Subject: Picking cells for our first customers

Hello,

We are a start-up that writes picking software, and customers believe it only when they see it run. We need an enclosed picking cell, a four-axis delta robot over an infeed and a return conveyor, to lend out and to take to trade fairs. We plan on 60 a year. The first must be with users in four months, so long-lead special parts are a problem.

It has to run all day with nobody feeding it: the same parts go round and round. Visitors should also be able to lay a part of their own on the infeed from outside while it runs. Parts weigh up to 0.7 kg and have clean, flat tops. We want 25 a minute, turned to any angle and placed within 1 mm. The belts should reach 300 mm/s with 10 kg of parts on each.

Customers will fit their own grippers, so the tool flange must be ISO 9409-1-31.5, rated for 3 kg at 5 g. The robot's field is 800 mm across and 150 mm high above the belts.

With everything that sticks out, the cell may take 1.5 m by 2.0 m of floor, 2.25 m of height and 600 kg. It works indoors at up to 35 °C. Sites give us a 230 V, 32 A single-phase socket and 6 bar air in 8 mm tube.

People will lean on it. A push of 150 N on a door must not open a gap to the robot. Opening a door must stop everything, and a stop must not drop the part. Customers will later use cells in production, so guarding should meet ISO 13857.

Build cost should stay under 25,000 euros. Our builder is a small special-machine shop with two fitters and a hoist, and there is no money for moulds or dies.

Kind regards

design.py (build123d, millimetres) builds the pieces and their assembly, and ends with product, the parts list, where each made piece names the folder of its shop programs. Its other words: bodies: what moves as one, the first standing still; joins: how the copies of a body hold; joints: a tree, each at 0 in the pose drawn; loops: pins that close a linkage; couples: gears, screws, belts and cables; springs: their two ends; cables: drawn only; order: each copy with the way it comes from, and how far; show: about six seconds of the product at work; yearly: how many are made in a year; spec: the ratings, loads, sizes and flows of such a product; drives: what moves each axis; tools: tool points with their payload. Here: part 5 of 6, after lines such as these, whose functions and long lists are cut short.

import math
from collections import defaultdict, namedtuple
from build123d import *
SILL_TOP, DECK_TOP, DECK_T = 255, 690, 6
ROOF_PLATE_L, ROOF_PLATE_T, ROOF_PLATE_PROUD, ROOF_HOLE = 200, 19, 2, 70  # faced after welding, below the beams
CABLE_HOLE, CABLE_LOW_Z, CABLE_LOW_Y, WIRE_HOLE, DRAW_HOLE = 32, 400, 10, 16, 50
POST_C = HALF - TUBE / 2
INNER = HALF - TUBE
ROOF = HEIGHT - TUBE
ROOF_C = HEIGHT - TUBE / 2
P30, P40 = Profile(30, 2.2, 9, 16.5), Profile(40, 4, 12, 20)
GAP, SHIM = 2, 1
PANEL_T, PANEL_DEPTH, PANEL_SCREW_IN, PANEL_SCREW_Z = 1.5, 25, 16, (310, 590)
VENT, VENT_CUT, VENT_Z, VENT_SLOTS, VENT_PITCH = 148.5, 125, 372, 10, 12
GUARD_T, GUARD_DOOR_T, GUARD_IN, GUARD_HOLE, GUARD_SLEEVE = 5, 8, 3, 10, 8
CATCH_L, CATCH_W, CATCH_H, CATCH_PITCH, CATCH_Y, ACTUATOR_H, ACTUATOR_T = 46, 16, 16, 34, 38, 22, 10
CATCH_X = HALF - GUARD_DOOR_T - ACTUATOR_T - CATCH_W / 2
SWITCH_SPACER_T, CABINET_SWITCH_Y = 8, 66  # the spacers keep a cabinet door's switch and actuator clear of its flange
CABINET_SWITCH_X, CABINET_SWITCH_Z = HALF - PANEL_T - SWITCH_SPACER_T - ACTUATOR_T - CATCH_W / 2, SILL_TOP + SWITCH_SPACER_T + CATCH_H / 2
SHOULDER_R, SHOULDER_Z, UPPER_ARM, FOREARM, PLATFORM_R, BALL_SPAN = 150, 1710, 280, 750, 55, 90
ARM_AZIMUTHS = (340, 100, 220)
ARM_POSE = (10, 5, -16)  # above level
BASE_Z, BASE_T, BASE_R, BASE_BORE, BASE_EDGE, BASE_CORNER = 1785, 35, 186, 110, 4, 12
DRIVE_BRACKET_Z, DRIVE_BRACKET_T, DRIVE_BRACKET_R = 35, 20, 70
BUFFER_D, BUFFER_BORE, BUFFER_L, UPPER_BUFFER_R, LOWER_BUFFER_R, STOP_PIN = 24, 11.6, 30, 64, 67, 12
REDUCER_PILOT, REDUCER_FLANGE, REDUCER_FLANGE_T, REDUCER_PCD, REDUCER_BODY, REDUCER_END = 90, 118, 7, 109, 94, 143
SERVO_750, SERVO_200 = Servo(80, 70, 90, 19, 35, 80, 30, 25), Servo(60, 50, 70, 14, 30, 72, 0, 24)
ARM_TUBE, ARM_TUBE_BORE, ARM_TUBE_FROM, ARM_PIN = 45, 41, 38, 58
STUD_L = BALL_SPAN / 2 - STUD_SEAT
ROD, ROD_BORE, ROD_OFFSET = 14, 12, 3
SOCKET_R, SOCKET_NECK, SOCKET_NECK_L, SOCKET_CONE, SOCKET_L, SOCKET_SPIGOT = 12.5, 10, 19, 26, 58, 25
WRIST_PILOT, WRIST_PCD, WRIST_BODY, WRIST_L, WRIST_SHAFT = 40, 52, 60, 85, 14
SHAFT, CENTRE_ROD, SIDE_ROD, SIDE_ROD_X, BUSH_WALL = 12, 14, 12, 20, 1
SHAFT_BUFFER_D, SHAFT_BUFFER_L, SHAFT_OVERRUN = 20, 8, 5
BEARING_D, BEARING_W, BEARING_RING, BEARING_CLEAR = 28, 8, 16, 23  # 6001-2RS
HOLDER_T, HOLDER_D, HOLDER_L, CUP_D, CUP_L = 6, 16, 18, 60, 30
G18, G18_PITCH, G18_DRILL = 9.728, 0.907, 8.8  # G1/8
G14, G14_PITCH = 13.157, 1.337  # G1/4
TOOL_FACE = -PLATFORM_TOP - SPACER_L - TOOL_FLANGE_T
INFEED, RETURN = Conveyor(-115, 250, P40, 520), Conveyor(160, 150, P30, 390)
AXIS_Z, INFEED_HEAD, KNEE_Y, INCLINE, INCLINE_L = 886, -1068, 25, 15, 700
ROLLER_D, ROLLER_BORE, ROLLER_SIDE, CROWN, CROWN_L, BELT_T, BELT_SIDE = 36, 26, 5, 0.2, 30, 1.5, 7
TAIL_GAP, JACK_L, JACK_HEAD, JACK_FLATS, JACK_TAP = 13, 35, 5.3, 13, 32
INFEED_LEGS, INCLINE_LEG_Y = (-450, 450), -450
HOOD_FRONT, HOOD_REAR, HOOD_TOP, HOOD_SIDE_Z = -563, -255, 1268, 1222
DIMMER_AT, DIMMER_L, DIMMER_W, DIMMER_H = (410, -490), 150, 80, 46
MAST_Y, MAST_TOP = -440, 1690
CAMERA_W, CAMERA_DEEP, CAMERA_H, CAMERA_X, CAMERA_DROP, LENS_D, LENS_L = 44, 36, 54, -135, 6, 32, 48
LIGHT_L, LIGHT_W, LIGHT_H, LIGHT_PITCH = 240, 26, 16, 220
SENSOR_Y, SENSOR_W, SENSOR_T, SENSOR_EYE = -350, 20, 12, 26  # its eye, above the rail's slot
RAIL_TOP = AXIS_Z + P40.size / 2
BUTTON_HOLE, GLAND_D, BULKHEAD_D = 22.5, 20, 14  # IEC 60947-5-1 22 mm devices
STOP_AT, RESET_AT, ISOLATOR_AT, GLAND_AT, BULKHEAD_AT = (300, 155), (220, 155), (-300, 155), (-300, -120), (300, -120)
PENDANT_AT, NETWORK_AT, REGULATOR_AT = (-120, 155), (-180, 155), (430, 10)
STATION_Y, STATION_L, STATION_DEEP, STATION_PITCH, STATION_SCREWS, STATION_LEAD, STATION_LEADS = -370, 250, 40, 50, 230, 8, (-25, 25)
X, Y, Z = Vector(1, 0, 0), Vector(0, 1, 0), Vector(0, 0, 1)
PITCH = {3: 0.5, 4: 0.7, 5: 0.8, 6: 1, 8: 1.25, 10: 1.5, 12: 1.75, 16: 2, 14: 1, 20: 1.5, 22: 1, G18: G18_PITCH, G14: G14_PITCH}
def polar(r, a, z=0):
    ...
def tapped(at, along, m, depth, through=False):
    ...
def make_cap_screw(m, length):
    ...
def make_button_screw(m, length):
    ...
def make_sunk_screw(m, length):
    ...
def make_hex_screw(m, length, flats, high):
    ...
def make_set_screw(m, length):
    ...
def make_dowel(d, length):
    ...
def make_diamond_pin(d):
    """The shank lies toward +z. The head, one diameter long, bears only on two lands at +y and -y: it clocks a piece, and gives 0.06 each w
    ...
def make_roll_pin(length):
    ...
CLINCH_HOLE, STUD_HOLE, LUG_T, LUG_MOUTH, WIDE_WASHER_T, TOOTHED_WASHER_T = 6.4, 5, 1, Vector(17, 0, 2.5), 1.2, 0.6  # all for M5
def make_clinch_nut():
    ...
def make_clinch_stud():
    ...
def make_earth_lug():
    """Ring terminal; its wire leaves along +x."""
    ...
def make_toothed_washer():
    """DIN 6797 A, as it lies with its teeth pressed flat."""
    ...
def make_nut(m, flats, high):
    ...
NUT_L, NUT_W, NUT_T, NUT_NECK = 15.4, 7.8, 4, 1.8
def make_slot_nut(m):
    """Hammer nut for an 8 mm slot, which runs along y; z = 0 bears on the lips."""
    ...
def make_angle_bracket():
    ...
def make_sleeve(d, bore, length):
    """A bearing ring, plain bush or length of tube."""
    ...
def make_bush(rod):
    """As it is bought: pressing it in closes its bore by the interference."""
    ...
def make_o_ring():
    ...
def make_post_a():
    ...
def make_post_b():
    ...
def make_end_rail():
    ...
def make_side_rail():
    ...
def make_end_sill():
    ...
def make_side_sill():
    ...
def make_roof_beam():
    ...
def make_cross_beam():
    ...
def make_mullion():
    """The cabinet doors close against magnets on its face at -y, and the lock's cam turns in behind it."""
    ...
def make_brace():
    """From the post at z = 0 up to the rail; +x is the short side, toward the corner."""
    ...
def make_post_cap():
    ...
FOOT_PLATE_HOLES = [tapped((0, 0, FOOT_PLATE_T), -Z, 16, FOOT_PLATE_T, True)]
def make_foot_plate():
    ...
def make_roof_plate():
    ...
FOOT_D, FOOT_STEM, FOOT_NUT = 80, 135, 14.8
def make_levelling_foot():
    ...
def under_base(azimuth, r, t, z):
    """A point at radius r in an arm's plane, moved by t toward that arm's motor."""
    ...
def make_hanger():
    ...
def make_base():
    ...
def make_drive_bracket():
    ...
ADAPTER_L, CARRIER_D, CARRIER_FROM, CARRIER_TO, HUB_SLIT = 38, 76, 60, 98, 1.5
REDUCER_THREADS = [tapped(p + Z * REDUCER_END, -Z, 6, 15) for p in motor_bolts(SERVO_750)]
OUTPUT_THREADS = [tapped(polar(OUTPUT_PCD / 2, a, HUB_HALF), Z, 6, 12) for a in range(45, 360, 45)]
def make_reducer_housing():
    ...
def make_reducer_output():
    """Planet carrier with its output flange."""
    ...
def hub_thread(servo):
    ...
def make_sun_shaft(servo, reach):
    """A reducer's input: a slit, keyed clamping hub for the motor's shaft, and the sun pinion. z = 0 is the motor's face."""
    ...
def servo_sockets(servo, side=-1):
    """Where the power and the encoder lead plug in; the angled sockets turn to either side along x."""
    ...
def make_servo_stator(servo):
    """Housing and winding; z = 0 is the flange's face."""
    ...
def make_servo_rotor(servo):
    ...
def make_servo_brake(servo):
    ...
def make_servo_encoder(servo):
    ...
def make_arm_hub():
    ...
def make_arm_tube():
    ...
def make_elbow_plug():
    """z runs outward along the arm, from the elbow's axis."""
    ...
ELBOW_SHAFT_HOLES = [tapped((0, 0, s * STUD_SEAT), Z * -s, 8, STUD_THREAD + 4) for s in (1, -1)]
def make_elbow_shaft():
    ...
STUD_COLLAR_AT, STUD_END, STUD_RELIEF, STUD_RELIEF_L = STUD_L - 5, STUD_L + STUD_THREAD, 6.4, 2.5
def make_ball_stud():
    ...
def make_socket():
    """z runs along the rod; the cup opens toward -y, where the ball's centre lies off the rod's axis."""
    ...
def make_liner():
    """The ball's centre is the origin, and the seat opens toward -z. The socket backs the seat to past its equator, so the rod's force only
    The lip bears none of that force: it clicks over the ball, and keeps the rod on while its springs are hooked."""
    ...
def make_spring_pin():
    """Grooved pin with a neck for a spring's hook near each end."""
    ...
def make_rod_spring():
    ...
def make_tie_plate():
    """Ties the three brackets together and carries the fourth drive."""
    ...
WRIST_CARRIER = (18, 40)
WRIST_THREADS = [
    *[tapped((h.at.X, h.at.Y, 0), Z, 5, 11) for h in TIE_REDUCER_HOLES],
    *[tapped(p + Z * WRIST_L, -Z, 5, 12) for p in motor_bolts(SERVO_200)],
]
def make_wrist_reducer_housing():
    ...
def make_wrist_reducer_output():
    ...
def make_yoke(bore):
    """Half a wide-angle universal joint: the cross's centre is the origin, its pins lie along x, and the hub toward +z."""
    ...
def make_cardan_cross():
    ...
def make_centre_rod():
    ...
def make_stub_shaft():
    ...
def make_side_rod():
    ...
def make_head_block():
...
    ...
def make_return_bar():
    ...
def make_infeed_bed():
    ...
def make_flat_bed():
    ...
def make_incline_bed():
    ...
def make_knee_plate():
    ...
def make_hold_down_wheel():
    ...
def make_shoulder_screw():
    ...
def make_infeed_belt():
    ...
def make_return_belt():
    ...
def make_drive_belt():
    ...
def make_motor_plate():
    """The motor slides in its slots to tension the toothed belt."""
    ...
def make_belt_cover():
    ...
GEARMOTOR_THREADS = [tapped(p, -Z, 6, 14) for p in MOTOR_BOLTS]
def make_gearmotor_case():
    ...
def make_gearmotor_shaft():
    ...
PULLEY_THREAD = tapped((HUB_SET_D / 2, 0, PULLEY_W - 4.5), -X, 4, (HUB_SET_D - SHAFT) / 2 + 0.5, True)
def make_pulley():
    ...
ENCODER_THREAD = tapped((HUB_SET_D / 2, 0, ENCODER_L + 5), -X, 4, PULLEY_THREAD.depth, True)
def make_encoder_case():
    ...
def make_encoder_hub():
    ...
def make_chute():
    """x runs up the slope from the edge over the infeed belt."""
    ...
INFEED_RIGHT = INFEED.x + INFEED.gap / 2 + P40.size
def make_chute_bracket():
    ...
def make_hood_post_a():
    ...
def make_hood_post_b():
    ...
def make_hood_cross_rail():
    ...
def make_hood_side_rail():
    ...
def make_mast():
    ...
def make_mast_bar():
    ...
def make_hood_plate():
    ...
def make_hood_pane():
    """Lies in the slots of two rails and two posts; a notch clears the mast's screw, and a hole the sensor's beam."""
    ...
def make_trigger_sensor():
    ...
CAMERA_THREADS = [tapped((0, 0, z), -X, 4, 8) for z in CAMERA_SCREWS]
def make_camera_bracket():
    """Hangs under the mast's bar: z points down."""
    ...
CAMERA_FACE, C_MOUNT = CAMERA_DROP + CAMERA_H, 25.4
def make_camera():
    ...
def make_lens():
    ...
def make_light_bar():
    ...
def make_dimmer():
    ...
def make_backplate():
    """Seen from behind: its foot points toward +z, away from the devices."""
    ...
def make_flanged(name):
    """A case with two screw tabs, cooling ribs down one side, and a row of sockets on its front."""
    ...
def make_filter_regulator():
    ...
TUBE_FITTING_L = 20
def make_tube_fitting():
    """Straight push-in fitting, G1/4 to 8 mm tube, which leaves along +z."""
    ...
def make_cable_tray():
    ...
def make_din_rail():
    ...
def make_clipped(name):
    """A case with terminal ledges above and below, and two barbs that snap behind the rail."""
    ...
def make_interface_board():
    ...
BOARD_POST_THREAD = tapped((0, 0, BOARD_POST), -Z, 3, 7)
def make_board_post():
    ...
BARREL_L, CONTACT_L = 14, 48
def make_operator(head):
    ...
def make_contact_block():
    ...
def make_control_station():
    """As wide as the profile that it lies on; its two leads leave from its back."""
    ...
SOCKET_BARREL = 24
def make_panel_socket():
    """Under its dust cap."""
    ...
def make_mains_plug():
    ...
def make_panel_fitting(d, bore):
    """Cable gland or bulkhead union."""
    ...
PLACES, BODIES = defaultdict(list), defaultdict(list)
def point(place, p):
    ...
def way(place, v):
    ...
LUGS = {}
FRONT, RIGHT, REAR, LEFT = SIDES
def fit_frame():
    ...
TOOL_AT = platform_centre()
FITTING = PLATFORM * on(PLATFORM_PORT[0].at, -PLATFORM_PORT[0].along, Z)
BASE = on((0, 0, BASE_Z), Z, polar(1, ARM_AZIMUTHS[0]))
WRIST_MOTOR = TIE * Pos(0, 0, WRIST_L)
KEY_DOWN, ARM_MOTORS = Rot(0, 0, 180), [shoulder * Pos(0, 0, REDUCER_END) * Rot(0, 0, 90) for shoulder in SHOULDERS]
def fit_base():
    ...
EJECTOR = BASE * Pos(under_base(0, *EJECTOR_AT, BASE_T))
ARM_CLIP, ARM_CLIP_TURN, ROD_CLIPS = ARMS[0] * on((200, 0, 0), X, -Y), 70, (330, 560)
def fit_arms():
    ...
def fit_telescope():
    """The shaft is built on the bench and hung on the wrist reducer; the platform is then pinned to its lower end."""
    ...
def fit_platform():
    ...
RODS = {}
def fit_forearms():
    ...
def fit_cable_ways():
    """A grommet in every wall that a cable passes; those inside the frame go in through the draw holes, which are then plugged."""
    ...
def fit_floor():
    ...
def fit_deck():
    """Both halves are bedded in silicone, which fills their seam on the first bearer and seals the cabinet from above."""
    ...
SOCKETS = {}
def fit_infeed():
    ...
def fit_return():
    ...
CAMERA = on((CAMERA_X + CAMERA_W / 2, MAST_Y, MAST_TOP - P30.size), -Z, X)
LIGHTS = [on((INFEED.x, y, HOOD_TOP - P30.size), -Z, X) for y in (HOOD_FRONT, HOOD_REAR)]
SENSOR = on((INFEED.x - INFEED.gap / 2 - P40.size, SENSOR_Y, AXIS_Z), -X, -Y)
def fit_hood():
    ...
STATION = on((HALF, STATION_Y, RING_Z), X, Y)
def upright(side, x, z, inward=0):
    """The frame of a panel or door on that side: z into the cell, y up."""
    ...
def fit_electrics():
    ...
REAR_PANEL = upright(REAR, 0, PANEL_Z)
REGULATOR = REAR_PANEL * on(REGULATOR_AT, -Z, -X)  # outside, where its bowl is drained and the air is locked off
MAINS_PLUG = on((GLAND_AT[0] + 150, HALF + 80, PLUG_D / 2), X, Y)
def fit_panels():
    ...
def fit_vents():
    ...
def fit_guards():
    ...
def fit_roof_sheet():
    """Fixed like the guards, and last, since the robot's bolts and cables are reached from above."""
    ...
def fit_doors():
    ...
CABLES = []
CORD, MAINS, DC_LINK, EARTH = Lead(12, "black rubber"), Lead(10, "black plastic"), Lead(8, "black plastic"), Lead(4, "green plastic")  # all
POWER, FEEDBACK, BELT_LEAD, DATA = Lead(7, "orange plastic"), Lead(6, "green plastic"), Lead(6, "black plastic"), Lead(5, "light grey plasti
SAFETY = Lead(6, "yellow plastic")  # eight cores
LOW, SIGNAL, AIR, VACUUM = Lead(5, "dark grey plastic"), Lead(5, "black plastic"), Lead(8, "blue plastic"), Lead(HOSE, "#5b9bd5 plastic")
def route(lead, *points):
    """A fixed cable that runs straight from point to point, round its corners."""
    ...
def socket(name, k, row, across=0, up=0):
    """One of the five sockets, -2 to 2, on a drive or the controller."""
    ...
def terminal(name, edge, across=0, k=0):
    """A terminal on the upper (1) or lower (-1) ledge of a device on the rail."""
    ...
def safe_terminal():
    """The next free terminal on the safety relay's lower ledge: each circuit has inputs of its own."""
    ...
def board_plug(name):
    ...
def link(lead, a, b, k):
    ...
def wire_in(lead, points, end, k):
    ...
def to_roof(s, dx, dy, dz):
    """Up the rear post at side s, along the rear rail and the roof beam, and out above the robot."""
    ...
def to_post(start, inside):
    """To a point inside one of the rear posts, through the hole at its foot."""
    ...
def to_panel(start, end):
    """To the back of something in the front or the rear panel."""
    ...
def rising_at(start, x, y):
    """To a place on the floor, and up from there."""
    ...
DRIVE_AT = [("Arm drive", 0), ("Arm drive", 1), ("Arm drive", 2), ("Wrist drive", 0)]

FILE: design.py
BUNDLE = [(5.5, 5.5, 5.5), (5.5, -5.5, -5.5), (-5.5, 5.5, -5.5), (-5.5, -5.5, 5.5)]
HOSE_LOOP, HOSE_LOOP_R = Vector(175, -52, 111), 50
ELBOW_BOW, WRIST_BOW = (-30, 120, 150), (25, 75, 660)  # the crests of the tube's slack, from the upper end of its rod


def lay_robot_cables():
    for k, (drive, shift) in enumerate(zip(DRIVE_AT, BUNDLE)):
        for n, (lead, s) in enumerate(((POWER, 1), (FEEDBACK, -1))):
            path = to_roof(s, *shift)
            path.append(path[-1] + Z * (ROOF - 20 - path[-1].Z))
            if k < 3:
                a, plug = ARM_AZIMUTHS[k], point(ARM_MOTORS[k], servo_sockets(SERVO_750, 1)[n])
                down, z = polar(43, a - 50 - 22 * n, BASE_Z + BASE_T + 10), SHOULDER_Z + 50
                path += [down, Vector(down.X, down.Y, z), under_base(a, 66 - 16 * n, 95, z), Vector(plug.X, plug.Y, z), plug]
            else:
                plug = servo_sockets(SERVO_200)[n]
                path += [point(WRIST_MOTOR, p) for p in (((-36, 8, 125), (-26, 30, 135))[n], plug - X * 26, plug)]
            route(lead, *to_post(socket(*drive, -2 + n), path[0]), *path)
    clear_y, supply = ROOF_PLATE_L / 2 + 35, point(EJECTOR, EJECTOR_SUPPLY)
    outlet, bulkhead, path = point(REGULATOR, REGULATOR_PORTS[0].at + X * TUBE_FITTING_L), point(REAR_PANEL, BULKHEAD_AT), to_roof(1, 0, 0, 0)
    route(AIR, outlet, outlet - X * 40, bulkhead + Vector(0, 80, 90), bulkhead + Y * 80, bulkhead)
    route(AIR, bulkhead, bulkhead - Y * 110, (400, bulkhead.Y - 110, path[0].Z), (400, path[0].Y, path[0].Z), *path,
          (path[-1].X, clear_y, ROOF_C), (path[-1].X, clear_y, supply.Z), supply + way(EJECTOR, (-40, 80, 0)), supply + way(EJECTOR, X) * -36, supply)
    for lead, start, s in ((LOW, board_plug("valve"), 1), (SIGNAL, socket("Controller", 0, 0, 30), -1)):
        path, end, y = to_roof(-1, 11 * s, 11 * s, 0), point(EJECTOR, EJECTOR_LEAD - X * (5 * s)), clear_y + 5 - 5 * s
        route(lead, *to_post(start, path[0]), *path, (path[-1].X, y, ROOF_C), (path[-1].X, y, end.Z), end + way(EJECTOR, Y) * (115 - 5 * s), end)
    path, end, y = to_roof(1, 11, 11, 0), point(EJECTOR, EJECTOR_BLOW_LEAD), clear_y + 20
    route(LOW, *to_post(board_plug("blow-off"), path[0]), *path, (path[-1].X, y, ROOF_C), (path[-1].X, y, end.Z), end + way(EJECTOR, Y) * 125, end)
    path, camera = to_roof(-1, 0, 0, 0), point(CAMERA, (-CAMERA_W / 2, -CAMERA_DEEP / 2, CAMERA_DROP + 14))
    route(DATA, *to_post(socket("Controller", 0, 2, -40), path[0]), *path, (path[-1].X, -260, ROOF_C), (-60, -380, ROOF - 70), camera + Vector(0, 40, 100), camera + Y * 40, camera)
    rod, clip = RODS["rod 1b"], ARM_CLIP * Pos(0, ARM_TUBE / 2 + HOSE_OFF) * Rot(0, ARM_CLIP_TURN, 0)
    # Each span has its own slack: a loop on the base for the shoulder, a bow of 450 over the elbow, whose clips stand 403 apart at most,
    # and one of 250 to the platform, which needs 221.
    loop = [["frame", point(BASE, HOSE_LOOP + polar(HOSE_LOOP_R, -a, up)), way(BASE, polar(1, -a - 90))] for a, up in ((0, 0), (90, 0), (180, 0), (270, 2 * HOSE))]
    CABLES.append({"d": VACUUM.d, "finish": VACUUM.finish, "through": [
        ["frame", point(EJECTOR, EJECTOR_VACUUM), Z], ["frame", point(BASE, (185, 22, HOSE_LOOP.Z)), way(BASE, (1, -1, 0))], *loop,
        ["frame", point(BASE, (240, 35, HOSE_LOOP.Z + 35)), way(BASE, X)],
        *[["arm 1", point(clip, Z * z), way(clip, Z)] for z in (-12, 12)],
        ["rod 1b", point(rod, ELBOW_BOW), way(rod, Z - X)], *[["rod 1b", point(rod, (0, ROD / 2 + HOSE_OFF, z)), way(rod, Z)] for z in ROD_CLIPS],
        ["rod 1b", point(rod, WRIST_BOW), way(rod, Z + X * 0.4)], ["platform", point(FITTING, FITTING_MOUTH), -Z]]})

def lay_cell_cables():
    gland, isolator = point(REAR_PANEL, (*GLAND_AT, 0)), point(REAR_PANEL, (*ISOLATOR_AT, PANEL_T + CONTACT_L))
    plug, below, above = MAINS_PLUG.position, isolator - Z * 12, isolator + Z * 12
    route(CORD, plug, (gland.X, plug.Y, plug.Z), (gland.X, plug.Y, gland.Z), gland - Y * 100, (gland.X, gland.Y - 100, below.Z), below)
    wire_in(MAINS, [above, above - Y * 80], terminal("Breaker", 1), 0)
    chain = [("Breaker", 0), ("Mains filter", 0), ("Contactor", 0), ("Contactor", 1), ("Mains terminals", 0)]
    for (a, i), (b, j) in zip(chain, chain[1:]):
        link(MAINS, terminal(a, -1, 0, i), terminal(b, 1, 0, j), 0)
    link(MAINS, terminal("Mains filter", -1, 14), terminal("Power supply", -1), 1)
    wire_in(EARTH, [below + X * 8, below + Vector(30, -60, 0)], terminal("Mains terminals", 1, 28), 2)
    link(MAINS, terminal("Power supply", 1), terminal("Control terminals", -1, -28), 0)
    for k, drive in enumerate(DRIVE_AT):
        link(MAINS, terminal("Mains terminals", -1, 14 * k - 14), socket(*drive, 0, -6), 1 + k % 3)
        link(DATA, socket(*DRIVE_AT[k + 1], 2, -6) if k < 3 else socket("Controller", 0, 1, -40), socket(*drive, 2, 6), 0)
        link(SIGNAL, socket(*DRIVE_AT[k + 1], 1, -6, 5) if k < 3 else terminal("Safety relay", 1), socket(*drive, 1, 6, 5), 0)
        link(LOW, socket(*DRIVE_AT[k + 1], 1, -6, -5) if k < 3 else terminal("Control terminals", 1, -12), socket(*drive, 1, 6, -5), 0)
        link(DC_LINK, socket(*DRIVE_AT[k + 1], 0, 6, 5) if k < 3 else socket("Braking resistor", 0, 0), socket(*drive, 0, 6, -5), 0)
        if k < 3:
            link(LOW, board_plug(f"brake {k + 1}"), socket(*drive, -2, 9), 2 + k % 2)
    link(LOW, terminal("Control terminals", 1, -24), socket("Controller", 0, -2), 0)
    for k, feed in enumerate((board_plug("brake supply"), terminal("Belt driver", 1, 0, 0), terminal("Belt driver", 1, 0, 1))):
        link(LOW, terminal("Control terminals", -1, 12 - 12 * k), safe_terminal(), k)
        link(LOW, terminal("Safety relay", 1, 6 * k - 19), feed, k)
    for k, end in enumerate((board_plug("24 V"), board_plug("brake release"), safe_terminal())):
        link(LOW, terminal("Control terminals", 1, 12 * k), end, 1 + k)
    link(DATA, socket("Controller", 0, 1, 40), board_plug("controller"), 0)
    link(SIGNAL, terminal("Safety relay", 1, 19), socket("Controller", 0, 0, 50), 1)
    for k in (0, 1):
        link(SIGNAL, terminal("Safety relay", 1, 13 - 6 * k), terminal("Contactor", 1, 14, k), 2 + k)
        link(SIGNAL, socket("Controller", 0, -1, 30 + 12 * k), terminal("Belt driver", 1, 10, k), 2)
    above = DECK_TOP + 23
    for name, lead, end in (("infeed motor", BELT_LEAD, terminal("Belt driver", -1, 0, 0)), ("return motor", BELT_LEAD, terminal("Belt driver", -1, 0, 1)),
                            ("encoder", DATA, socket("Controller", 0, 0))):
        start = SOCKETS[name]
        route(lead, *rising_at(end, *GROMMETS[name]), (*GROMMETS[name], above), (start.X, start.Y, above), start)
    fan = point(upright(FRONT, 0, VENT_Z), (FAN / 2 - 8, FAN / 2 - 8, FILTER_DEEP + FAN_DEEP))
    route(SIGNAL, *to_panel(terminal("Control terminals", -1, 24), fan))
    for at in (STOP_AT, RESET_AT):
        route(SIGNAL, *to_panel(safe_terminal(), point(REAR_PANEL, (*at, PANEL_T + CONTACT_L))))
    pendant, network = (point(REAR_PANEL, (*at, SOCKET_BARREL)) for at in (PENDANT_AT, NETWORK_AT))
    route(SAFETY, *to_panel(safe_terminal(), pendant - X * 3.5))  # the pendant's stop and enabling switch, two channels each
    route(DATA, *to_panel(socket("Controller", 0, 2), pendant + X * 3.5))
    route(DATA, *to_panel(socket("Controller", 0, 2, 30), network))
    for lead, start, along, x in zip((SAFETY, BELT_LEAD), (safe_terminal(), terminal("Control terminals", 1, 32)), STATION_LEADS, (INNER - 40, INNER - 30)):
        end = point(STATION, X * along)
        route(lead, *rising_at(start, x, end.Y), (x, end.Y, end.Z), end)
    for k, (s, e) in enumerate((s, e) for s in (-1, 1) for e in (-1, 1)):
        switch, x = Vector(s * (CATCH_X - CATCH_W / 2), e * CATCH_Y, ROOF - 10), s * POST_C + 2.6 * e
        inside = Vector(x, POST_C - CABLE_LOW_Y + 2.6 * e, CABLE_LOW_Z + 11)
        route(DATA, *to_post(safe_terminal(), inside), inside, (x, POST_C + 20, ROOF_C), (x, 0, ROOF_C), (x, 0, ROOF - 40),
              (x - s * 40, 0, ROOF - 62), switch - X * (s * 43), switch)
    for s, name in ((-1, "left doors"), (1, "right doors")):  # the two lower switches of a side and its cabinet switch are in series
        (x, y), face, z, end = GROMMETS[name], s * (CATCH_X - CATCH_W / 2), DECK_TOP + 10, safe_terminal()
        route(DATA, *[(face - s * out, e * (CATCH_Y - 14), z) for out, e in ((0, 1), (30, 1), (30, -1), (0, -1))])
        inner, out, low = s * (CABINET_SWITCH_X - CATCH_W / 2), x + s * 40, CABINET_SWITCH_Z
        near, far = (-s * (CABINET_SWITCH_Y + dy) for dy in (-7, 7))
        route(DATA, (face, y, z), (face - s * 20, y, z), (x + s * 25, y, above), (x, y, above), (x, y, low + 60), (out, near, low + 60), (out, near, low), (inner, near, low))
        if s > 0:
            route(DATA, (inner, far, low), *rising_at(end, x, far)[::-1])
        else:
            wire_in(DATA, [(inner, far, low), (out, far, low), (out, far, CABLE_LOW_Z)], end, 3)
    (x, y), sensor, low = GROMMETS["sensor"], point(SENSOR, (SENSOR_W / 2, SENSOR_EYE - 6, SENSOR_T / 2)), DECK_TOP + 6
    leg = INFEED_LEGS[0] + P30.size / 2 + 5
    route(SIGNAL, *rising_at(socket("Controller", 0, 0, -30), x, y), (x, y, above), (x - 70, y, above), (sensor.X, y, low), (sensor.X, leg, low), (sensor.X, leg, sensor.Z + 8), sensor)
    x, y = GROMMETS["dimmer"]
    route(LOW, *rising_at(board_plug("lights"), x, y), (x, y, above), (x, DIMMER_AT[1] + DIMMER_W / 2, above))
    for k, (light, y, e) in enumerate(zip(LIGHTS, (MAST_Y - 50, MAST_Y + 110), (1, -1))):
        end, x, z = light.position + Vector(70, e * LIGHT_W / 2, -8), INFEED_RIGHT + 5, DECK_TOP + 12
        start = Vector(DIMMER_AT[0] - DIMMER_L / 2 + 12, DIMMER_AT[1] + 20 * k, z)
        route(SIGNAL, start, (x + 120, start.Y, z), (x + 60, y, z), (x, y, z), (x, y, RAIL_TOP), (x - 6, y, RAIL_TOP + 36), (x - 6, y, HOOD_TOP - 6), (end.X, y, HOOD_TOP - 6), end + Y * (e * 24), end)


def lay_earth_wires():
    """From the mains terminals to the backplate and the welded frame, and from the frame to each panel, deck half and cabinet door."""
    def leaving(name, length=30):
        return [point(LUGS[name], LUG_MOUTH), point(LUGS[name], LUG_MOUTH + Vector(length, 0, 5))]

    wire_in(EARTH, leaving("backplate", 20), terminal("Mains terminals", -1, -28), 2)
    wire_in(EARTH, [*leaving("frame"), leaving("frame")[-1] + Z * 60], terminal("Mains terminals", 1, -28), 3)
    for label in ("front", "rear"):
        start, (end, _) = leaving(f"post for the {label} panel"), leaving(f"{label} panel")
        route(EARTH, *start, (start[-1].X, end.Y, start[-1].Z), end)
        start, (end, before) = leaving(f"post for the {label} deck"), leaving(f"{label} deck")
        route(EARTH, *start, before - Z * 60, before, end)
    for door in (name for name in LUGS if name.endswith("door")):
        end = leaving(door)[0]
        start = min((leaving(name)[0] for name in LUGS if " door " in name), key=lambda p: (p - end).length)
        out, low = Vector(end.X - start.X, 0, 0).normalized(), Vector((start.X + end.X) / 2, 0.95 * end.Y, end.Z - 80)  # slack for the door's swing
        CABLES.append({"d": EARTH.d, "finish": EARTH.finish, "through": [["frame", start, -Z], ["frame", low, out], [door, end, Z]]})


fit_frame()
fit_cable_ways()
fit_floor()
fit_electrics()
fit_deck()
fit_base()
fit_arms()
fit_telescope()
fit_platform()
fit_forearms()
fit_infeed()
fit_return()
fit_hood()
fit_panels()
fit_guards()
fit_doors()
fit_vents()
fit_roof_sheet()
lay_robot_cables()
lay_cell_cables()
lay_earth_wires()


def shoulder_angles(at):
    turns = {}
    for k, (azimuth, lift) in enumerate(zip(ARM_AZIMUTHS, ARM_POSE), 1):
        reach = at + polar(PLATFORM_R - SHOULDER_R, azimuth, -SHOULDER_Z)
        out, cosine = reach.dot(polar(1, azimuth)), (UPPER_ARM**2 + reach.length**2 - FOREARM**2) / (2 * UPPER_ARM)
        turns[f"shoulder {k}"] = math.degrees(math.atan2(reach.Z, out) + math.acos(cosine / math.hypot(out, reach.Z))) - lift
    return turns


PART_H, LIFT = 10, 90
PICK_Z = AXIS_Z + ROLLER_D / 2 + BELT_T + PART_H + HOLDER_L + CUP_L - TOOL_FACE
SHOW, belt_turn = [], 0
for x, y, turn in ((INFEED.x - 40, 150, -180), (RETURN.x, 260, 180), (INFEED.x + 40, 280, -90), (RETURN.x, 120, 90)):
    for up, seconds in ((LIFT, 0.7), (0, 0.35), (LIFT, 0.35)):
        belt_turn += 240 * seconds
        SHOW.append({"move": {**shoulder_angles(Vector(x, y, PICK_Z + up)), "tool turn": turn, "infeed motor": -belt_turn, "return motor": belt_turn}, "seconds": seconds})
SHOW.append({"move": {**shoulder_angles(TOOL_AT), "tool turn": 0, "infeed motor": -1440, "return motor": 1440}, "seconds": 0.5})


def copies(name, piece):
    return [Compound.cast(piece.wrapped.Moved(place.wrapped)) for place in PLACES[name]]


if __name__ == "__main__":
    assembly = Compound(children=[
        *copies("End rail", make_end_rail()),  # End rail
        *copies("Roof beam", make_roof_beam()),  # Roof beam
        *copies("Roof plate", make_roof_plate()),  # Roof plate
        *copies("Cross beam", make_cross_beam()),  # Cross beam
        *copies("Side rail", make_side_rail()),  # Side rail
        *copies("Post A", make_post_a()),  # Post A
        *copies("Foot plate", make_foot_plate()),  # Foot plate
        *copies("Post cap", make_post_cap()),  # Post cap
        *copies("Post B", make_post_b()),  # Post B
        *copies("End sill", make_end_sill()),  # End sill
        *copies("Brace", make_brace()),  # Brace
        *copies("Side sill", make_side_sill()),  # Side sill
        *copies("Mullion", make_mullion()),  # Mullion
        *copies("Levelling foot", make_levelling_foot()),  # Levelling foot
        *copies("Lock nut M16", make_nut(16, 24, FOOT_NUT)),  # Lock nut M16
        *copies("Cable grommet", make_grommet(CABLE_HOLE)),  # Cable grommet
        *copies("Wire grommet", make_grommet(WIRE_HOLE)),  # Wire grommet
        *copies("Blind grommet", make_grommet(DRAW_HOLE, 0)),  # Blind grommet
        *copies("Sealing grommet", make_grommet(WIRE_HOLE, BELT_LEAD.d)),  # Sealing grommet
        *copies("Floor", make_floor()),  # Floor
        *copies("Clinch nut", make_clinch_nut()),  # Clinch nut
        *copies("Earth lug", make_earth_lug()),  # Earth lug
        *copies("Toothed washer", make_toothed_washer()),  # Toothed washer
        *copies("Deck profile", make_deck_profile()),  # Deck profile
        *copies("Station profile", make_station_profile()),  # Station profile
        *copies("Deck bearer", make_deck_bearer()),  # Deck bearer
        *copies("Slot nut M6", make_slot_nut(6)),  # Slot nut M6
        *copies("Angle bracket", make_angle_bracket()),  # Angle bracket
        *copies("Slot nut M5", make_slot_nut(5)),  # Slot nut M5
        *copies("Front deck", make_front_deck()),  # Front deck
        *copies("Rear deck", make_rear_deck()),  # Rear deck
        *copies("Base", make_base()),  # Base
        *copies("Hanger", make_hanger()),  # Hanger
        *copies("Drive bracket", make_drive_bracket()),  # Drive bracket
        *copies("Reducer housing", make_reducer_housing()),  # Reducer housing
        *copies("Reducer output", make_reducer_output()),  # Reducer output
        *copies("Reducer input", make_sun_shaft(SERVO_750, REDUCER_END - CARRIER_FROM - 11)),  # Reducer input
        *copies("Arm servo stator", make_servo_stator(SERVO_750)),  # Arm servo stator
        *copies("Arm servo rotor", make_servo_rotor(SERVO_750)),  # Arm servo rotor
        *copies("Arm servo brake", make_servo_brake(SERVO_750)),  # Arm servo brake
        *copies("Arm servo encoder", make_servo_encoder(SERVO_750)),  # Arm servo encoder
        *copies("Stop pin", make_dowel(STOP_PIN, DRIVE_BRACKET_T + BUFFER_L)),  # Stop pin
        *copies("Buffer", make_sleeve(BUFFER_D, BUFFER_BORE, BUFFER_L)),  # Buffer
        *copies("Tie plate", make_tie_plate()),  # Tie plate
        *copies("Wrist reducer housing", make_wrist_reducer_housing()),  # Wrist reducer housing
        *copies("Wrist reducer output", make_wrist_reducer_output()),  # Wrist reducer output
        *copies("Wrist reducer input", make_sun_shaft(SERVO_200, WRIST_L - WRIST_CARRIER[0] - 7)),  # Wrist reducer input
        *copies("Wrist servo stator", make_servo_stator(SERVO_200)),  # Wrist servo stator
        *copies("Wrist servo rotor", make_servo_rotor(SERVO_200)),  # Wrist servo rotor
        *copies("Wrist servo encoder", make_servo_encoder(SERVO_200)),  # Wrist servo encoder
        *copies("Vacuum ejector", make_ejector()),  # Vacuum ejector
        *copies("Arm hub", make_arm_hub()),  # Arm hub
        *copies("Arm tube", make_arm_tube()),  # Arm tube
        *copies("Elbow plug", make_elbow_plug()),  # Elbow plug
        *copies("Arm hose clip", make_hose_clip(ARM_TUBE, ARM_CLIP_TURN)),  # Arm hose clip
        *copies("Elbow shaft", make_elbow_shaft()),  # Elbow shaft
        *copies("Roll pin 24", make_roll_pin(24)),  # Roll pin 24
        *copies("Ball stud", make_ball_stud()),  # Ball stud
        *copies("Centre rod", make_centre_rod()),  # Centre rod
        *copies("Slider", make_slider()),  # Slider
        *copies("Side bush", make_bush(SIDE_ROD)),  # Side bush
        *copies("Head block", make_head_block()),  # Head block
        *copies("Centre bush", make_bush(CENTRE_ROD)),  # Centre bush
        *copies("Side rod", make_side_rod()),  # Side rod
        *copies("Shaft buffer", make_sleeve(SHAFT_BUFFER_D, BUFFER_BORE, SHAFT_BUFFER_L)),  # Shaft buffer
        *copies("Foot block", make_foot_block()),  # Foot block
        *copies("Stub shaft", make_stub_shaft()),  # Stub shaft
        *copies("Yoke 12", make_yoke(SHAFT)),  # Yoke 12
        *copies("Cardan cross", make_cardan_cross()),  # Cardan cross
        *copies("Yoke 14", make_yoke(WRIST_SHAFT)),  # Yoke 14
        *copies("Platform", make_platform()),  # Platform
        *copies("Elbow fitting", make_elbow_fitting()),  # Elbow fitting
        *copies("Bearing inner ring", make_sleeve(17.1, SHAFT, BEARING_W)),  # Bearing inner ring
        *copies("Bearing outer ring", make_sleeve(BEARING_D, 17.5, BEARING_W)),  # Bearing outer ring
        *copies("Feed ring", make_feed_ring()),  # Feed ring
        *copies("Bearing cap", make_bearing_cap()),  # Bearing cap
        *copies("Spindle", make_spindle()),  # Spindle
        *copies("O-ring", make_o_ring()),  # O-ring
        *copies("Spacer", make_spacer()),  # Spacer
        *copies("Cup holder", make_cup_holder()),  # Cup holder
        *copies("Suction cup", make_suction_cup()),  # Suction cup
        *copies("Rod tube", make_sleeve(ROD, ROD_BORE, FOREARM - 2 * SOCKET_L)),  # Rod tube
        *copies("Socket", make_socket()),  # Socket
        *copies("Liner", make_liner()),  # Liner
        *copies("Spring pin", make_spring_pin()),  # Spring pin
        *copies("Rod hose clip", make_hose_clip(ROD, 0)),  # Rod hose clip
        *copies("Rod spring", make_rod_spring()),  # Rod spring
        *copies("Infeed axle", make_infeed_axle()),  # Infeed axle
        *copies("Infeed roller", make_infeed_roller()),  # Infeed roller
        *copies("Infeed drive roller", make_infeed_drive_roller()),  # Infeed drive roller
        *copies("Drive journal", make_drive_journal()),  # Drive journal
        *copies("Infeed rail", make_infeed_rail()),  # Infeed rail
        *copies("Infeed tension block", make_infeed_tension_block()),  # Infeed tension block
        *copies("Infeed bearing block", make_infeed_bearing_block()),  # Infeed bearing block
        *copies("Right infeed bearing block", make_right_infeed_bearing_block()),  # Right infeed bearing block
        *copies("Infeed bar", make_infeed_bar()),  # Infeed bar
        *copies("Infeed bed", make_infeed_bed()),  # Infeed bed
        *copies("Infeed belt", make_infeed_belt()),  # Infeed belt
        *copies("Infeed leg", make_infeed_leg()),  # Infeed leg
        *copies("End cap", make_end_cap()),  # End cap
        *copies("Motor plate", make_motor_plate()),  # Motor plate
        *copies("Gearmotor case", make_gearmotor_case()),  # Gearmotor case
        *copies("Gearmotor shaft", make_gearmotor_shaft()),  # Gearmotor shaft
        *copies("Pulley", make_pulley()),  # Pulley
        *copies("Drive belt", make_drive_belt()),  # Drive belt
        *copies("Belt cover", make_belt_cover()),  # Belt cover
        *copies("Encoder case", make_encoder_case()),  # Encoder case
        *copies("Encoder hub", make_encoder_hub()),  # Encoder hub
        *copies("Return axle", make_return_axle()),  # Return axle
        *copies("Return roller", make_return_roller()),  # Return roller
        *copies("Snub axle", make_snub_axle()),  # Snub axle
        *copies("Return drive roller", make_return_drive_roller()),  # Return drive roller
        *copies("Short journal", make_short_journal()),  # Short journal
        *copies("Left flat rail", make_left_flat_rail()),  # Left flat rail
        *copies("Knee plate", make_knee_plate()),  # Knee plate
        *copies("Incline rail", make_incline_rail()),  # Incline rail
        *copies("Return tension block", make_return_tension_block()),  # Return tension block
        *copies("Return bearing block", make_return_bearing_block()),  # Return bearing block
        *copies("Right return bearing block", make_right_return_bearing_block()),  # Right return bearing block
        *copies("Return bar", make_return_bar()),  # Return bar
        *copies("Right flat rail", make_right_flat_rail()),  # Right flat rail
        *copies("Flat bed", make_flat_bed()),  # Flat bed
        *copies("Incline bed", make_incline_bed()),  # Incline bed
        *copies("Return belt", make_return_belt()),  # Return belt
        *copies("Hold down wheel", make_hold_down_wheel()),  # Hold down wheel
        *copies("Shoulder screw", make_shoulder_screw()),  # Shoulder screw
        *copies("Nut M6", make_nut(6, 10, 5.2)),  # Nut M6
        *copies("Flat leg", make_flat_leg()),  # Flat leg
        *copies("Washer M6", make_sleeve(12, 6.4, LEG_WASHER)),  # Washer M6
        *copies("Incline leg", make_incline_leg()),  # Incline leg
        *copies("Hood side rail", make_hood_side_rail()),  # Hood side rail
        *copies("Mast", make_mast()),  # Mast
        *copies("Hood post A", make_hood_post_a()),  # Hood post A
        *copies("Hood post B", make_hood_post_b()),  # Hood post B
        *copies("Hood pane", make_hood_pane()),  # Hood pane
        *copies("Hood cross rail", make_hood_cross_rail()),  # Hood cross rail
        *copies("Mast bar", make_mast_bar()),  # Mast bar
        *copies("Light bar", make_light_bar()),  # Light bar
        *copies("Camera bracket", make_camera_bracket()),  # Camera bracket
        *copies("Camera", make_camera()),  # Camera
        *copies("Lens", make_lens()),  # Lens
        *copies("Hood plate", make_hood_plate()),  # Hood plate
        *copies("Chute bracket", make_chute_bracket()),  # Chute bracket
        *copies("Chute", make_chute()),  # Chute
        *copies("Trigger sensor", make_trigger_sensor()),  # Trigger sensor
        *copies("Light dimmer", make_dimmer()),  # Light dimmer
        *copies("Backplate", make_backplate()),  # Backplate
        *copies("Earth stud", make_clinch_stud()),  # Earth stud
        *copies("Nut M5", make_nut(5, 8, 4.7)),  # Nut M5
        *copies("Arm drive", make_flanged("Arm drive")),  # Arm drive
        *copies("Wrist drive", make_flanged("Wrist drive")),  # Wrist drive
        *copies("Braking resistor", make_flanged("Braking resistor")),  # Braking resistor
        *copies("Controller", make_flanged("Controller")),  # Controller
        *copies("Filter regulator", make_filter_regulator()),  # Filter regulator
        *copies("Tube fitting", make_tube_fitting()),  # Tube fitting
        *copies("DIN rail", make_din_rail()),  # DIN rail
        *copies("Breaker", make_clipped("Breaker")),  # Breaker
        *copies("Mains filter", make_clipped("Mains filter")),  # Mains filter
        *copies("Contactor", make_clipped("Contactor")),  # Contactor
        *copies("Mains terminals", make_clipped("Mains terminals")),  # Mains terminals
        *copies("Power supply", make_clipped("Power supply")),  # Power supply
        *copies("Control terminals", make_clipped("Control terminals")),  # Control terminals
        *copies("Safety relay", make_clipped("Safety relay")),  # Safety relay
        *copies("Belt driver", make_clipped("Belt driver")),  # Belt driver
        *copies("Board post", make_board_post()),  # Board post
        *copies("Interface board", make_interface_board()),  # Interface board
        *copies("Cable tray", make_cable_tray()),  # Cable tray
        *copies("Lead bush", make_sleeve(STATION_LEAD, BELT_LEAD.d + 0.2, P40.size)),  # Lead bush
        *copies("Control station", make_control_station()),  # Control station
        *copies("Start button", make_operator("flush")),  # Start button
        *copies("Mode key", make_operator("key")),  # Mode key
        *copies("Brake release button", make_operator("flush")),  # Brake release button
        *copies("Front panel", make_front_panel()),  # Front panel
        *copies("Filter fan", make_vent(True)),  # Filter fan
        *copies("Washer M5", make_sleeve(10, 5.3, SHIM)),  # Washer M5
        *copies("Rear panel", make_rear_panel()),  # Rear panel
        *copies("Outlet filter", make_vent(False)),  # Outlet filter
        *copies("Stop button", make_operator("mushroom")),  # Stop button
        *copies("Stop contacts", make_contact_block()),  # Stop contacts
        *copies("Reset button", make_operator("flush")),  # Reset button
        *copies("Reset contacts", make_contact_block()),  # Reset contacts
        *copies("Isolator knob", make_operator("isolator")),  # Isolator knob
        *copies("Isolator contacts", make_contact_block()),  # Isolator contacts
        *copies("Mains gland", make_panel_fitting(GLAND_D, CORD.d + 1)),  # Mains gland
        *copies("Thin nut M20", make_nut(20, 26, 6)),  # Thin nut M20
        *copies("Air bulkhead", make_panel_fitting(BULKHEAD_D, 8)),  # Air bulkhead
        *copies("Thin nut M14", make_nut(14, 18, 4)),  # Thin nut M14
        *copies("Pendant socket", make_panel_socket()),  # Pendant socket
        *copies("Network socket", make_panel_socket()),  # Network socket
        *copies("Mains plug", make_mains_plug()),  # Mains plug
        *copies("Guard clip", make_guard_clip()),  # Guard clip
        *copies("Front guard", make_front_guard()),  # Front guard
        *copies("Guard sleeve", make_sleeve(GUARD_SLEEVE, 5.3, GUARD_T)),  # Guard sleeve
        *copies("Wide washer", make_sleeve(15, 5.3, WIDE_WASHER_T)),  # Wide washer
        *copies("Rear guard", make_rear_guard()),  # Rear guard
        *copies("Roof sheet", make_roof_sheet()),  # Roof sheet
        *copies("Hook", make_hook()),  # Hook
        *copies("Pot magnet", make_pot_magnet()),  # Pot magnet
        *copies("Lock door", make_lock_door()),  # Lock door
        *copies("Lock housing", make_lock_housing()),  # Lock housing
        *copies("Lock handle", make_lock_handle()),  # Lock handle
        *copies("Hinge frame leaf", make_hinge_leaf(1)),  # Hinge frame leaf
        *copies("Hinge door leaf", make_hinge_leaf(-1)),  # Hinge door leaf
        *copies("Lock cam", make_lock_cam()),  # Lock cam
        *copies("Plain door", make_plain_door()),  # Plain door
        *copies("Door lip", make_door_lip()),  # Door lip
        *copies("Door switch", make_door_switch()),  # Door switch
        *copies("Guard door", make_guard_door()),  # Guard door
        *copies("Door rib", make_door_rib()),  # Door rib
        *copies("Switch actuator", make_switch_actuator()),  # Switch actuator
        *copies("Switch spacer", make_switch_spacer()),  # Switch spacer
        *copies("Bow handle", make_bow_handle()),  # Bow handle
        *copies("Button screw M4x6", make_button_screw(4, 6)),  # Button screw M4x6
        *copies("Button screw M4x8", make_button_screw(4, 8)),  # Button screw M4x8
        *copies("Button screw M4x16", make_button_screw(4, 16)),  # Button screw M4x16
        *copies("Button screw M5x6", make_button_screw(5, 6)),  # Button screw M5x6
        *copies("Button screw M5x8", make_button_screw(5, 8)),  # Button screw M5x8
        *copies("Button screw M5x10", make_button_screw(5, 10)),  # Button screw M5x10
        *copies("Button screw M5x12", make_button_screw(5, 12)),  # Button screw M5x12
        *copies("Button screw M5x16", make_button_screw(5, 16)),  # Button screw M5x16
        *copies("Button screw M5x20", make_button_screw(5, 20)),  # Button screw M5x20
        *copies("Button screw M6x10", make_button_screw(6, 10)),  # Button screw M6x10
        *copies("Button screw M6x12", make_button_screw(6, 12)),  # Button screw M6x12
        *copies("Button screw M6x16", make_button_screw(6, 16)),  # Button screw M6x16
        *copies("Cap screw M3x6", make_cap_screw(3, 6)),  # Cap screw M3x6
        *copies("Cap screw M3x8", make_cap_screw(3, 8)),  # Cap screw M3x8
        *copies("Cap screw M4x8", make_cap_screw(4, 8)),  # Cap screw M4x8
        *copies("Cap screw M4x10", make_cap_screw(4, 10)),  # Cap screw M4x10
        *copies("Cap screw M4x14", make_cap_screw(4, 14)),  # Cap screw M4x14
        *copies("Cap screw M4x16", make_cap_screw(4, 16)),  # Cap screw M4x16
        *copies("Cap screw M4x25", make_cap_screw(4, 25)),  # Cap screw M4x25
        *copies("Cap screw M4x40", make_cap_screw(4, 40)),  # Cap screw M4x40
        *copies("Cap screw M5x8", make_cap_screw(5, 8)),  # Cap screw M5x8
        *copies("Cap screw M5x10", make_cap_screw(5, 10)),  # Cap screw M5x10
        *copies("Cap screw M5x14", make_cap_screw(5, 14)),  # Cap screw M5x14
        *copies("Cap screw M5x16", make_cap_screw(5, 16)),  # Cap screw M5x16
        *copies("Cap screw M5x20", make_cap_screw(5, 20)),  # Cap screw M5x20
        *copies("Cap screw M6x12", make_cap_screw(6, 12)),  # Cap screw M6x12
        *copies("Cap screw M6x16", make_cap_screw(6, 16)),  # Cap screw M6x16
        *copies("Cap screw M6x20", make_cap_screw(6, 20)),  # Cap screw M6x20
        *copies("Cap screw M6x25", make_cap_screw(6, 25)),  # Cap screw M6x25
        *copies("Cap screw M6x30", make_cap_screw(6, 30)),  # Cap screw M6x30
        *copies("Cap screw M6x35", make_cap_screw(6, 35)),  # Cap screw M6x35
        *copies("Cap screw M6x40", make_cap_screw(6, 40)),  # Cap screw M6x40
        *copies("Cap screw M8x20", make_cap_screw(8, 20)),  # Cap screw M8x20
        *copies("Cap screw M8x35", make_cap_screw(8, 35)),  # Cap screw M8x35
        *copies("Cap screw M8x40", make_cap_screw(8, 40)),  # Cap screw M8x40
        *copies("Cap screw M10x45", make_cap_screw(10, 45)),  # Cap screw M10x45
        *copies("Cap screw M12x45", make_cap_screw(12, 45)),  # Cap screw M12x45
        *copies("Hex screw M8x35", make_hex_screw(8, JACK_L, JACK_FLATS, JACK_HEAD)),  # Hex screw M8x35
        *copies("Security screw M4x16", make_button_screw(4, 16)),  # Security screw M4x16
        *copies("Set screw M4x8", make_set_screw(4, 8)),  # Set screw M4x8
        *copies("Sunk screw M4x10", make_sunk_screw(4, 10)),  # Sunk screw M4x10
        *copies("Sunk screw M5x12", make_sunk_screw(5, 12)),  # Sunk screw M5x12
        *copies("Dowel 4x45", make_dowel(4, 45)),  # Dowel 4x45
        *copies("Dowel 4x50", make_dowel(4, 50)),  # Dowel 4x50
        *copies("Dowel 6x18", make_dowel(6, 18)),  # Dowel 6x18
        *copies("Dowel 10x28", make_dowel(10, 28)),  # Dowel 10x28
        *copies("Diamond pin 5", make_diamond_pin(5)),  # Diamond pin 5
        *copies("Diamond pin 6", make_diamond_pin(6)),  # Diamond pin 6
    ])


# ================================================================ product
def made(name, material, finish, **more):
    return {name: {"folder": name.lower().replace(" ", "_"), "material": material, "finish": finish, **more}}


def bought(what, finish, grams, threads=None, **more):
    return {"bought": what, "finish": finish, "grams": grams, **({"threads": threads} if threads else {}), **more}


def female(holes):
    return [{"male": False, "d": h.d, "pitch": PITCH[h.d], "from": h.at, "to": h.at + h.along * h.depth} for h in holes]


def male(d, z0, z1):
    return {"male": True, "d": d, "pitch": PITCH[d], "from": [0, 0, z0], "to": [0, 0, z1]}


STANDARDS = {"Cap screw": "ISO4762", "Button screw": "ISO7380", "Sunk screw": "ISO10642", "Hex screw": "ISO4017", "Set screw": "ISO4026", "Dowel": "ISO2338"}
STEEL, SHEET, GALVANISED = "mild steel S235", "steel DC01", "galvanised steel DX51D"

ALU, HARD_ALU, SHEET_ALU, EXTRUDED = "aluminium 6061-T6", "aluminium 7075-T6", "aluminium 5052-H32", "aluminium 6063-T6"
STAINLESS, FREE_STAINLESS = "stainless steel 304", "stainless steel 303"
WHITE, LIGHT_GREY, BLACK = "#f3f1ee paint", "#dcd8dc paint", "black paint"
BLACK_ANODISED, HARD_ANODISED = "#1c1c1e anodised aluminium", "dark grey anodised aluminium"
ARM_SERVO = "AC servo motor 750 W 220 V 4.8 A, 80 flange, 2.39 N m, 3000 rpm, with 24 V brake and 17-bit multi-turn absolute encoder"
WRIST_SERVO = "AC servo motor 200 W 220 V 1.6 A, 60 flange, 0.64 N m, 3000 rpm, with 17-bit multi-turn absolute encoder"
REDUCER = "planetary reducer 90, two-stage 25:1, 3 arcmin, 160 N m, flange output with preloaded bearings and lip seal"
WRIST_REDUCER = "planetary reducer 60, 10:1, 20 N m, cross-drilled output shaft"
CARDAN = "wide-angle universal joint 25 x 56, hardened, 70 deg, with pin holes"
HINGE = "zinc butt hinge 60 x 50 with one tapped leaf"
LOCK = "key-locking quarter-turn latch with T-handle and detent, M20 body"
BELT_MOTOR = "brushless DC motor 24 V 60 W with gear head, 80 flange, 15:1, 2.7 N m, 200 rpm"
BELT_ENCODER = "hollow-shaft incremental encoder 40, bore 12, 2000 pulses, 24 V"
C_THREAD = {"d": C_MOUNT, "pitch": 0.794}  # C-mount, 1-32 UN

product = {
    "name": "Enclosed delta picking cell",
    "yearly": 60,
    "pieces": {
        **made("End rail", STEEL, WHITE),
        **made("Roof beam", STEEL, WHITE),
        **made("Roof plate", STEEL, WHITE),
        **made("Cross beam", STEEL, WHITE),
        **made("Side rail", STEEL, WHITE),
        **made("Post A", STEEL, WHITE),
        **made("Foot plate", STEEL, WHITE, threads=female(FOOT_PLATE_HOLES)),
        **made("Post cap", STEEL, WHITE),
        **made("Post B", STEEL, WHITE),
        **made("End sill", STEEL, WHITE),
        **made("Brace", STEEL, WHITE),
        **made("Side sill", STEEL, WHITE),
        **made("Mullion", STEEL, WHITE),
        "Levelling foot": bought("levelling foot 80, M16 stem, 8 kN", "zinc steel", 520, [male(16, 32, FOOT_STEM)]),
        "Lock nut M16": {"bought": "ISO4032 M16"},
        "Cable grommet": bought("cable grommet 32 for 6 mm walls", "black rubber", 5, material="rubber EPDM"),
        "Wire grommet": bought("cable grommet 16 for 6 mm walls", "black rubber", 2, material="rubber EPDM"),
        "Blind grommet": bought("blind grommet 50 for 6 mm walls", "#f3f1ee rubber", 9, material="rubber EPDM"),
        "Sealing grommet": bought("membrane grommet 16 for 6 mm walls, IP67 on one lead of 5 to 7", "black rubber", 2, material="rubber EPDM"),
        **made("Floor", GALVANISED, "zinc steel"),
        "Clinch nut": {"bought": "CLINCH M5"},
        "Earth lug": bought("ring terminal M5 for the earth wire", "brass", 2),
        "Toothed washer": bought("toothed lock washer DIN 6797 A 5.3, for an earth point", "zinc steel", 0.2),
        **made("Deck profile", EXTRUDED, "aluminium"),
        "Slot nut M6": bought("hammer nut M6 for slot 8", "zinc steel", 3, female([tapped((0, 0, NUT_NECK), -Z, 6, NUT_NECK + NUT_T)])),
        "Angle bracket": bought("die-cast corner bracket 28 x 28 x 20 for slot 8", "aluminium", 14),
        "Slot nut M5": bought("hammer nut M5 for slot 8", "zinc steel", 3, female([tapped((0, 0, NUT_NECK), -Z, 5, NUT_NECK + NUT_T)])),
        **made("Front deck", SHEET_ALU, "aluminium"),
        **made("Rear deck", SHEET_ALU, "aluminium"),
        **made("Base", ALU, "#d42a3c paint"),
        **made("Hanger", ALU, "#e6dfd4 paint"),
        **made("Drive bracket", ALU, BLACK_ANODISED),
        "Reducer housing": bought(REDUCER, BLACK, 2100, female(REDUCER_THREADS)),
        "Reducer output": bought(REDUCER, "steel", 1400, female(OUTPUT_THREADS)),
        "Reducer input": bought(REDUCER, "steel", 250, female([hub_thread(SERVO_750)])),
        "Arm servo stator": bought(ARM_SERVO, BLACK, 1500),
        "Arm servo rotor": bought(ARM_SERVO, "steel", 650),
        "Arm servo brake": bought(ARM_SERVO, BLACK, 650),
        "Arm servo encoder": bought(ARM_SERVO, "aluminium", 150),
        "Diamond pin 5": bought("hardened diamond locating pin, relieved head 5 e7 x 5, shank 4 e7 x 6", "steel", 1.1),
        "Diamond pin 6": bought("hardened diamond locating pin, relieved head 6 e7 x 6, shank 6 e7 x 10", "steel", 3),
        "Stop pin": bought("hardened dowel pin ISO 8734 12 x 50", "steel", 44),
        "Buffer": bought("polyurethane buffer sleeve 24 x 30 for a 12 pin, 90 Shore A", "black rubber", 12),
        **made("Tie plate", ALU, BLACK_ANODISED),
        "Wrist reducer housing": bought(WRIST_REDUCER, BLACK, 600, female(WRIST_THREADS)),
        "Wrist reducer output": bought(WRIST_REDUCER, "steel", 300),
        "Wrist reducer input": bought(WRIST_REDUCER, "steel", 100, female([hub_thread(SERVO_200)])),
        "Wrist servo stator": bought(WRIST_SERVO, BLACK, 620),
        "Wrist servo rotor": bought(WRIST_SERVO, "steel", 280),
        "Wrist servo encoder": bought(WRIST_SERVO, BLACK, 100),
        "Vacuum ejector": bought("compact vacuum ejector with normally open vacuum valve and normally closed blow-off valve, each 24 V 2 W, non-return valve and vacuum switch, 6 bar", "grey plastic", 110),
        **made("Arm hub", ALU, BLACK_ANODISED),
        "Arm tube": bought("carbon fibre tube 45 x 41, cut to length and cross drilled", "#3a3a3c plastic", 73, material="carbon fibre"),
        **made("Elbow plug", ALU, HARD_ANODISED),
        "Arm hose clip": bought("adhesive clip for 6 mm hose, across a tube", "black plastic", 1, material="PA6"),
        **made("Elbow shaft", HARD_ALU, "aluminium", threads=female(ELBOW_SHAFT_HOLES)),
        "Roll pin 24": bought("slotted spring pin ISO 8752 4 x 24", "blackened steel", 1.5),
        **made("Ball stud", "stainless steel 420", "stainless steel", threads=[male(8, STUD_L + STUD_RELIEF_L, STUD_END)]),
        **made("Centre rod", HARD_ALU, HARD_ANODISED),
        **made("Slider", ALU, BLACK_ANODISED),
        "Side bush": bought("dry plain bearing 12 x 14 x 12, E10 when pressed in", "grey plastic", 1),
        **made("Head block", ALU, BLACK_ANODISED),
        "Centre bush": bought("dry plain bearing 14 x 16 x 12, E10 when pressed in", "grey plastic", 1),
        **made("Side rod", HARD_ALU, HARD_ANODISED),
        "Shaft buffer": bought("polyurethane buffer ring 20 x 8 for a 12 rod, 90 Shore A", "black rubber", 2),
        **made("Foot block", ALU, BLACK_ANODISED),
        **made("Stub shaft", HARD_ALU, "aluminium"),
        "Yoke 12": bought(CARDAN, "steel", 55),
        "Cardan cross": bought(CARDAN, "steel", 18),
        "Yoke 14": bought(CARDAN, "steel", 50),
        **made("Platform", HARD_ALU, "aluminium", threads=female(PLATFORM_STUD_HOLES)),
        "Elbow fitting": bought("push-in swivel elbow M5, 6 mm tube", "black plastic", 6, [male(5, 0, -4)]),
        "Bearing inner ring": {"bought": "BEARING 6001"},
        "Bearing outer ring": {"bought": "BEARING 6001"},
        **made("Feed ring", "brass C360", "brass"),
        **made("Bearing cap", STAINLESS, "stainless steel"),
        **made("Spindle", FREE_STAINLESS, "stainless steel"),
        "O-ring": {"bought": "ORING 9.5x1.5", "material": "rubber NBR"},
        **made("Spacer", FREE_STAINLESS, "stainless steel"),
        **made("Cup holder", ALU, "aluminium"),
        "Suction cup": bought("bellows suction cup 60, silicone, G1/8 male", "#3b7fd0 plastic", 30, [male(G18, 0, 7)]),
        "Rod tube": bought("carbon fibre tube 14 x 12, cut to length", "#242428 plastic", 40, material="carbon fibre"),
        **made("Socket", HARD_ALU, "aluminium"),
        **made("Liner", "acetal (POM)", "white plastic"),
        "Spring pin": bought("grooved spring anchor pin 4 x 32, two necks", "stainless steel", 3),
        "Rod hose clip": bought("adhesive clip for 6 mm hose, along a tube", "black plastic", 1, material="PA6"),
        **made("Rod spring", STAINLESS, "stainless steel"),
        **made("Infeed axle", FREE_STAINLESS, "stainless steel"),
        **made("Infeed roller", ALU, "aluminium"),
        **made("Infeed drive roller", ALU, "aluminium"),
        **made("Drive journal", FREE_STAINLESS, "stainless steel"),
        **made("Infeed rail", EXTRUDED, "aluminium"),
        **made("Infeed tension block", ALU, "aluminium"),
        **made("Infeed bearing block", ALU, "aluminium"),
        **made("Infeed bar", ALU, "aluminium"),
        **made("Infeed bed", SHEET_ALU, "aluminium"),
        "Infeed belt": bought("fabric conveyor belt, black, 236 x 3280 x 1.5, closed by a plastic lace and pin", "#1e1c26 rubber", 1400, material="rubber NBR"),
        **made("Infeed leg", EXTRUDED, "aluminium"),
        "End cap": bought("end cap 30 x 30 for slotted profile", "black plastic", 2, material="PA6"),
        **made("Motor plate", SHEET_ALU, "aluminium"),
        "Gearmotor case": bought(BELT_MOTOR, BLACK, 2000, female(GEARMOTOR_THREADS)),
        "Gearmotor shaft": bought(BELT_MOTOR, "steel", 60),
        "Pulley": bought("toothed pulley HTD 24-5M-09, bore 12", "aluminium", 45, female([PULLEY_THREAD])),
        "Drive belt": bought("toothed belt HTD 330-5M-9", "black rubber", 12, material="rubber CR"),
        **made("Belt cover", "PA12", "black plastic"),
        "Encoder case": bought(BELT_ENCODER, BLACK, 80),
        "Encoder hub": bought(BELT_ENCODER, "steel", 30, female([ENCODER_THREAD])),
        **made("Return axle", FREE_STAINLESS, "stainless steel"),
        **made("Return roller", ALU, "aluminium"),
        **made("Snub axle", FREE_STAINLESS, "stainless steel"),
        **made("Return drive roller", ALU, "aluminium"),
        **made("Short journal", FREE_STAINLESS, "stainless steel"),
        **made("Left flat rail", EXTRUDED, "aluminium"),
        **made("Knee plate", STAINLESS, "stainless steel"),
        **made("Incline rail", EXTRUDED, "aluminium"),
        **made("Return tension block", ALU, "aluminium"),
        **made("Return bearing block", ALU, "aluminium"),
        **made("Return bar", ALU, "aluminium"),
        **made("Right flat rail", EXTRUDED, "aluminium"),
        **made("Flat bed", SHEET_ALU, "aluminium"),
        **made("Incline bed", SHEET_ALU, "aluminium"),
        "Return belt": bought("cross-rigid fabric conveyor belt, white, 136 x 2245 x 1.5, closed by a plastic lace and pin", "#f0ece0 rubber", 550, material="rubber NBR"),
        **made("Hold down wheel", "acetal (POM)", "white plastic"),
        "Shoulder screw": bought("shoulder screw ISO 7379 8 x 16, M6", "blackened steel", 14, [male(6, 0, -9)]),
        "Nut M6": {"bought": "ISO4032 M6"},
        **made("Flat leg", EXTRUDED, "aluminium"),
        "Washer M6": {"bought": "ISO7089 M6"},
        **made("Incline leg", EXTRUDED, "aluminium"),
        **made("Hood side rail", EXTRUDED, "aluminium"),
        **made("Mast", EXTRUDED, "aluminium"),
        **made("Hood post A", EXTRUDED, "aluminium"),
        **made("Hood post B", EXTRUDED, "aluminium"),
        **made("Hood pane", "acrylic", "#dfe3e4 plastic"),
        **made("Hood cross rail", EXTRUDED, "aluminium"),
        **made("Mast bar", EXTRUDED, "aluminium"),
        "Light bar": bought("LED bar light 200, white, 24 V 6 W, aluminium body", "white plastic", 170),
        **made("Camera bracket", STEEL, BLACK),
        "Camera": bought("GigE camera 1.3 MP, C-mount, 24 V 3 W", "#e8e0cc paint", 140, [*female(CAMERA_THREADS), {**C_THREAD, "male": False, "from": [-CAMERA_W / 2, 0, CAMERA_FACE], "to": [-CAMERA_W / 2, 0, CAMERA_FACE - 6]}]),
        "Lens": bought("C-mount lens 12 mm", BLACK, 90, [{**C_THREAD, "male": True, "from": [0, 0, 0], "to": [0, 0, -4]}]),
        **made("Hood plate", STAINLESS, "stainless steel"),
        **made("Chute bracket", STAINLESS, "stainless steel"),
        **made("Chute", STAINLESS, "stainless steel"),
        "Trigger sensor": bought("laser photoelectric sensor with background suppression, 24 V, three-core lead", "black plastic", 20),
        "Light dimmer": bought("two-channel LED dimmer 24 V 1 A", "#eeeeea paint", 380),
        **made("Backplate", GALVANISED, "zinc steel"),
        "Earth stud": {"bought": "STUD M5x12"},
        "Nut M5": {"bought": "ISO4032 M5"},
        "Arm drive": bought("AC servo drive 750 W, 230 V, 5.5 A rated, 17 A peak, 24 V logic supply, encoder battery, EtherCAT, safe torque off", "dark grey plastic", 1300),
        "Wrist drive": bought("AC servo drive 200 W, 230 V, 1.6 A rated, 5.8 A peak, 24 V logic supply, encoder battery, EtherCAT, safe torque off", "dark grey plastic", 800),
        "Braking resistor": bought("braking resistor 50 ohm in an aluminium case, with thermal cut-out", "aluminium", 250),
        "Controller": bought("robot and vision controller, EtherCAT, 16 inputs, 16 outputs, 24 V 45 W", "black paint", 2200),
        "Filter regulator": bought("air filter regulator G1/4 with gauge and lockable shut-off valve, 6 bar", "light grey plastic", 260, female(REGULATOR_PORTS)),
        "Tube fitting": bought("straight push-in fitting G1/4 with seal, for 8 mm tube", "nickel", 20, [male(G14, 0, -8)]),
        "DIN rail": bought("top hat rail EN 60715 35 x 7.5", "zinc steel", 270),
        "Breaker": bought("two-pole circuit breaker C25, 230 V", "white plastic", 220, material="PA6"),
        "Mains filter": bought("mains filter 230 V 30 A", "zinc steel", 480, material="PA6"),
        "Contactor": bought("contactor 25 A, coil 24 V 3 W", "dark grey plastic", 480, material="PA6"),
        "Mains terminals": bought("terminal block row 230 V 32 A with earth terminals", "grey plastic", 160, material="PA6"),
        "Power supply": bought("DIN rail power supply 230 V to 24 V 20 A", "aluminium", 1500, material="PA6"),
        "Control terminals": bought("fused terminal block row 24 V 20 A", "blue plastic", 160, material="PA6"),
        "Safety relay": bought("configurable safety relay ISO 13849 PL e, 24 V 6 W, 32 safe inputs, safe mode selection, four instant and four timed 6 A contacts, manual reset", "yellow plastic", 620, material="PA6"),
        "Belt driver": bought("brushless motor driver 24 V 6 A", "black plastic", 260, material="PA6"),
        "Board post": bought("hexagon spacer M3 x 10, male and female", "brass", 2, [male(3, 0, -6), *female([BOARD_POST_THREAD])]),
        **made("Interface board", "FR4", "green"),
        "Cable tray": bought("cable tray 100 x 35, cut to length", "zinc steel", 1100),
        "Lead bush": bought("rubber cable bush 8 x 40 for a 6 mm lead", "black rubber", 1, material="rubber EPDM"),
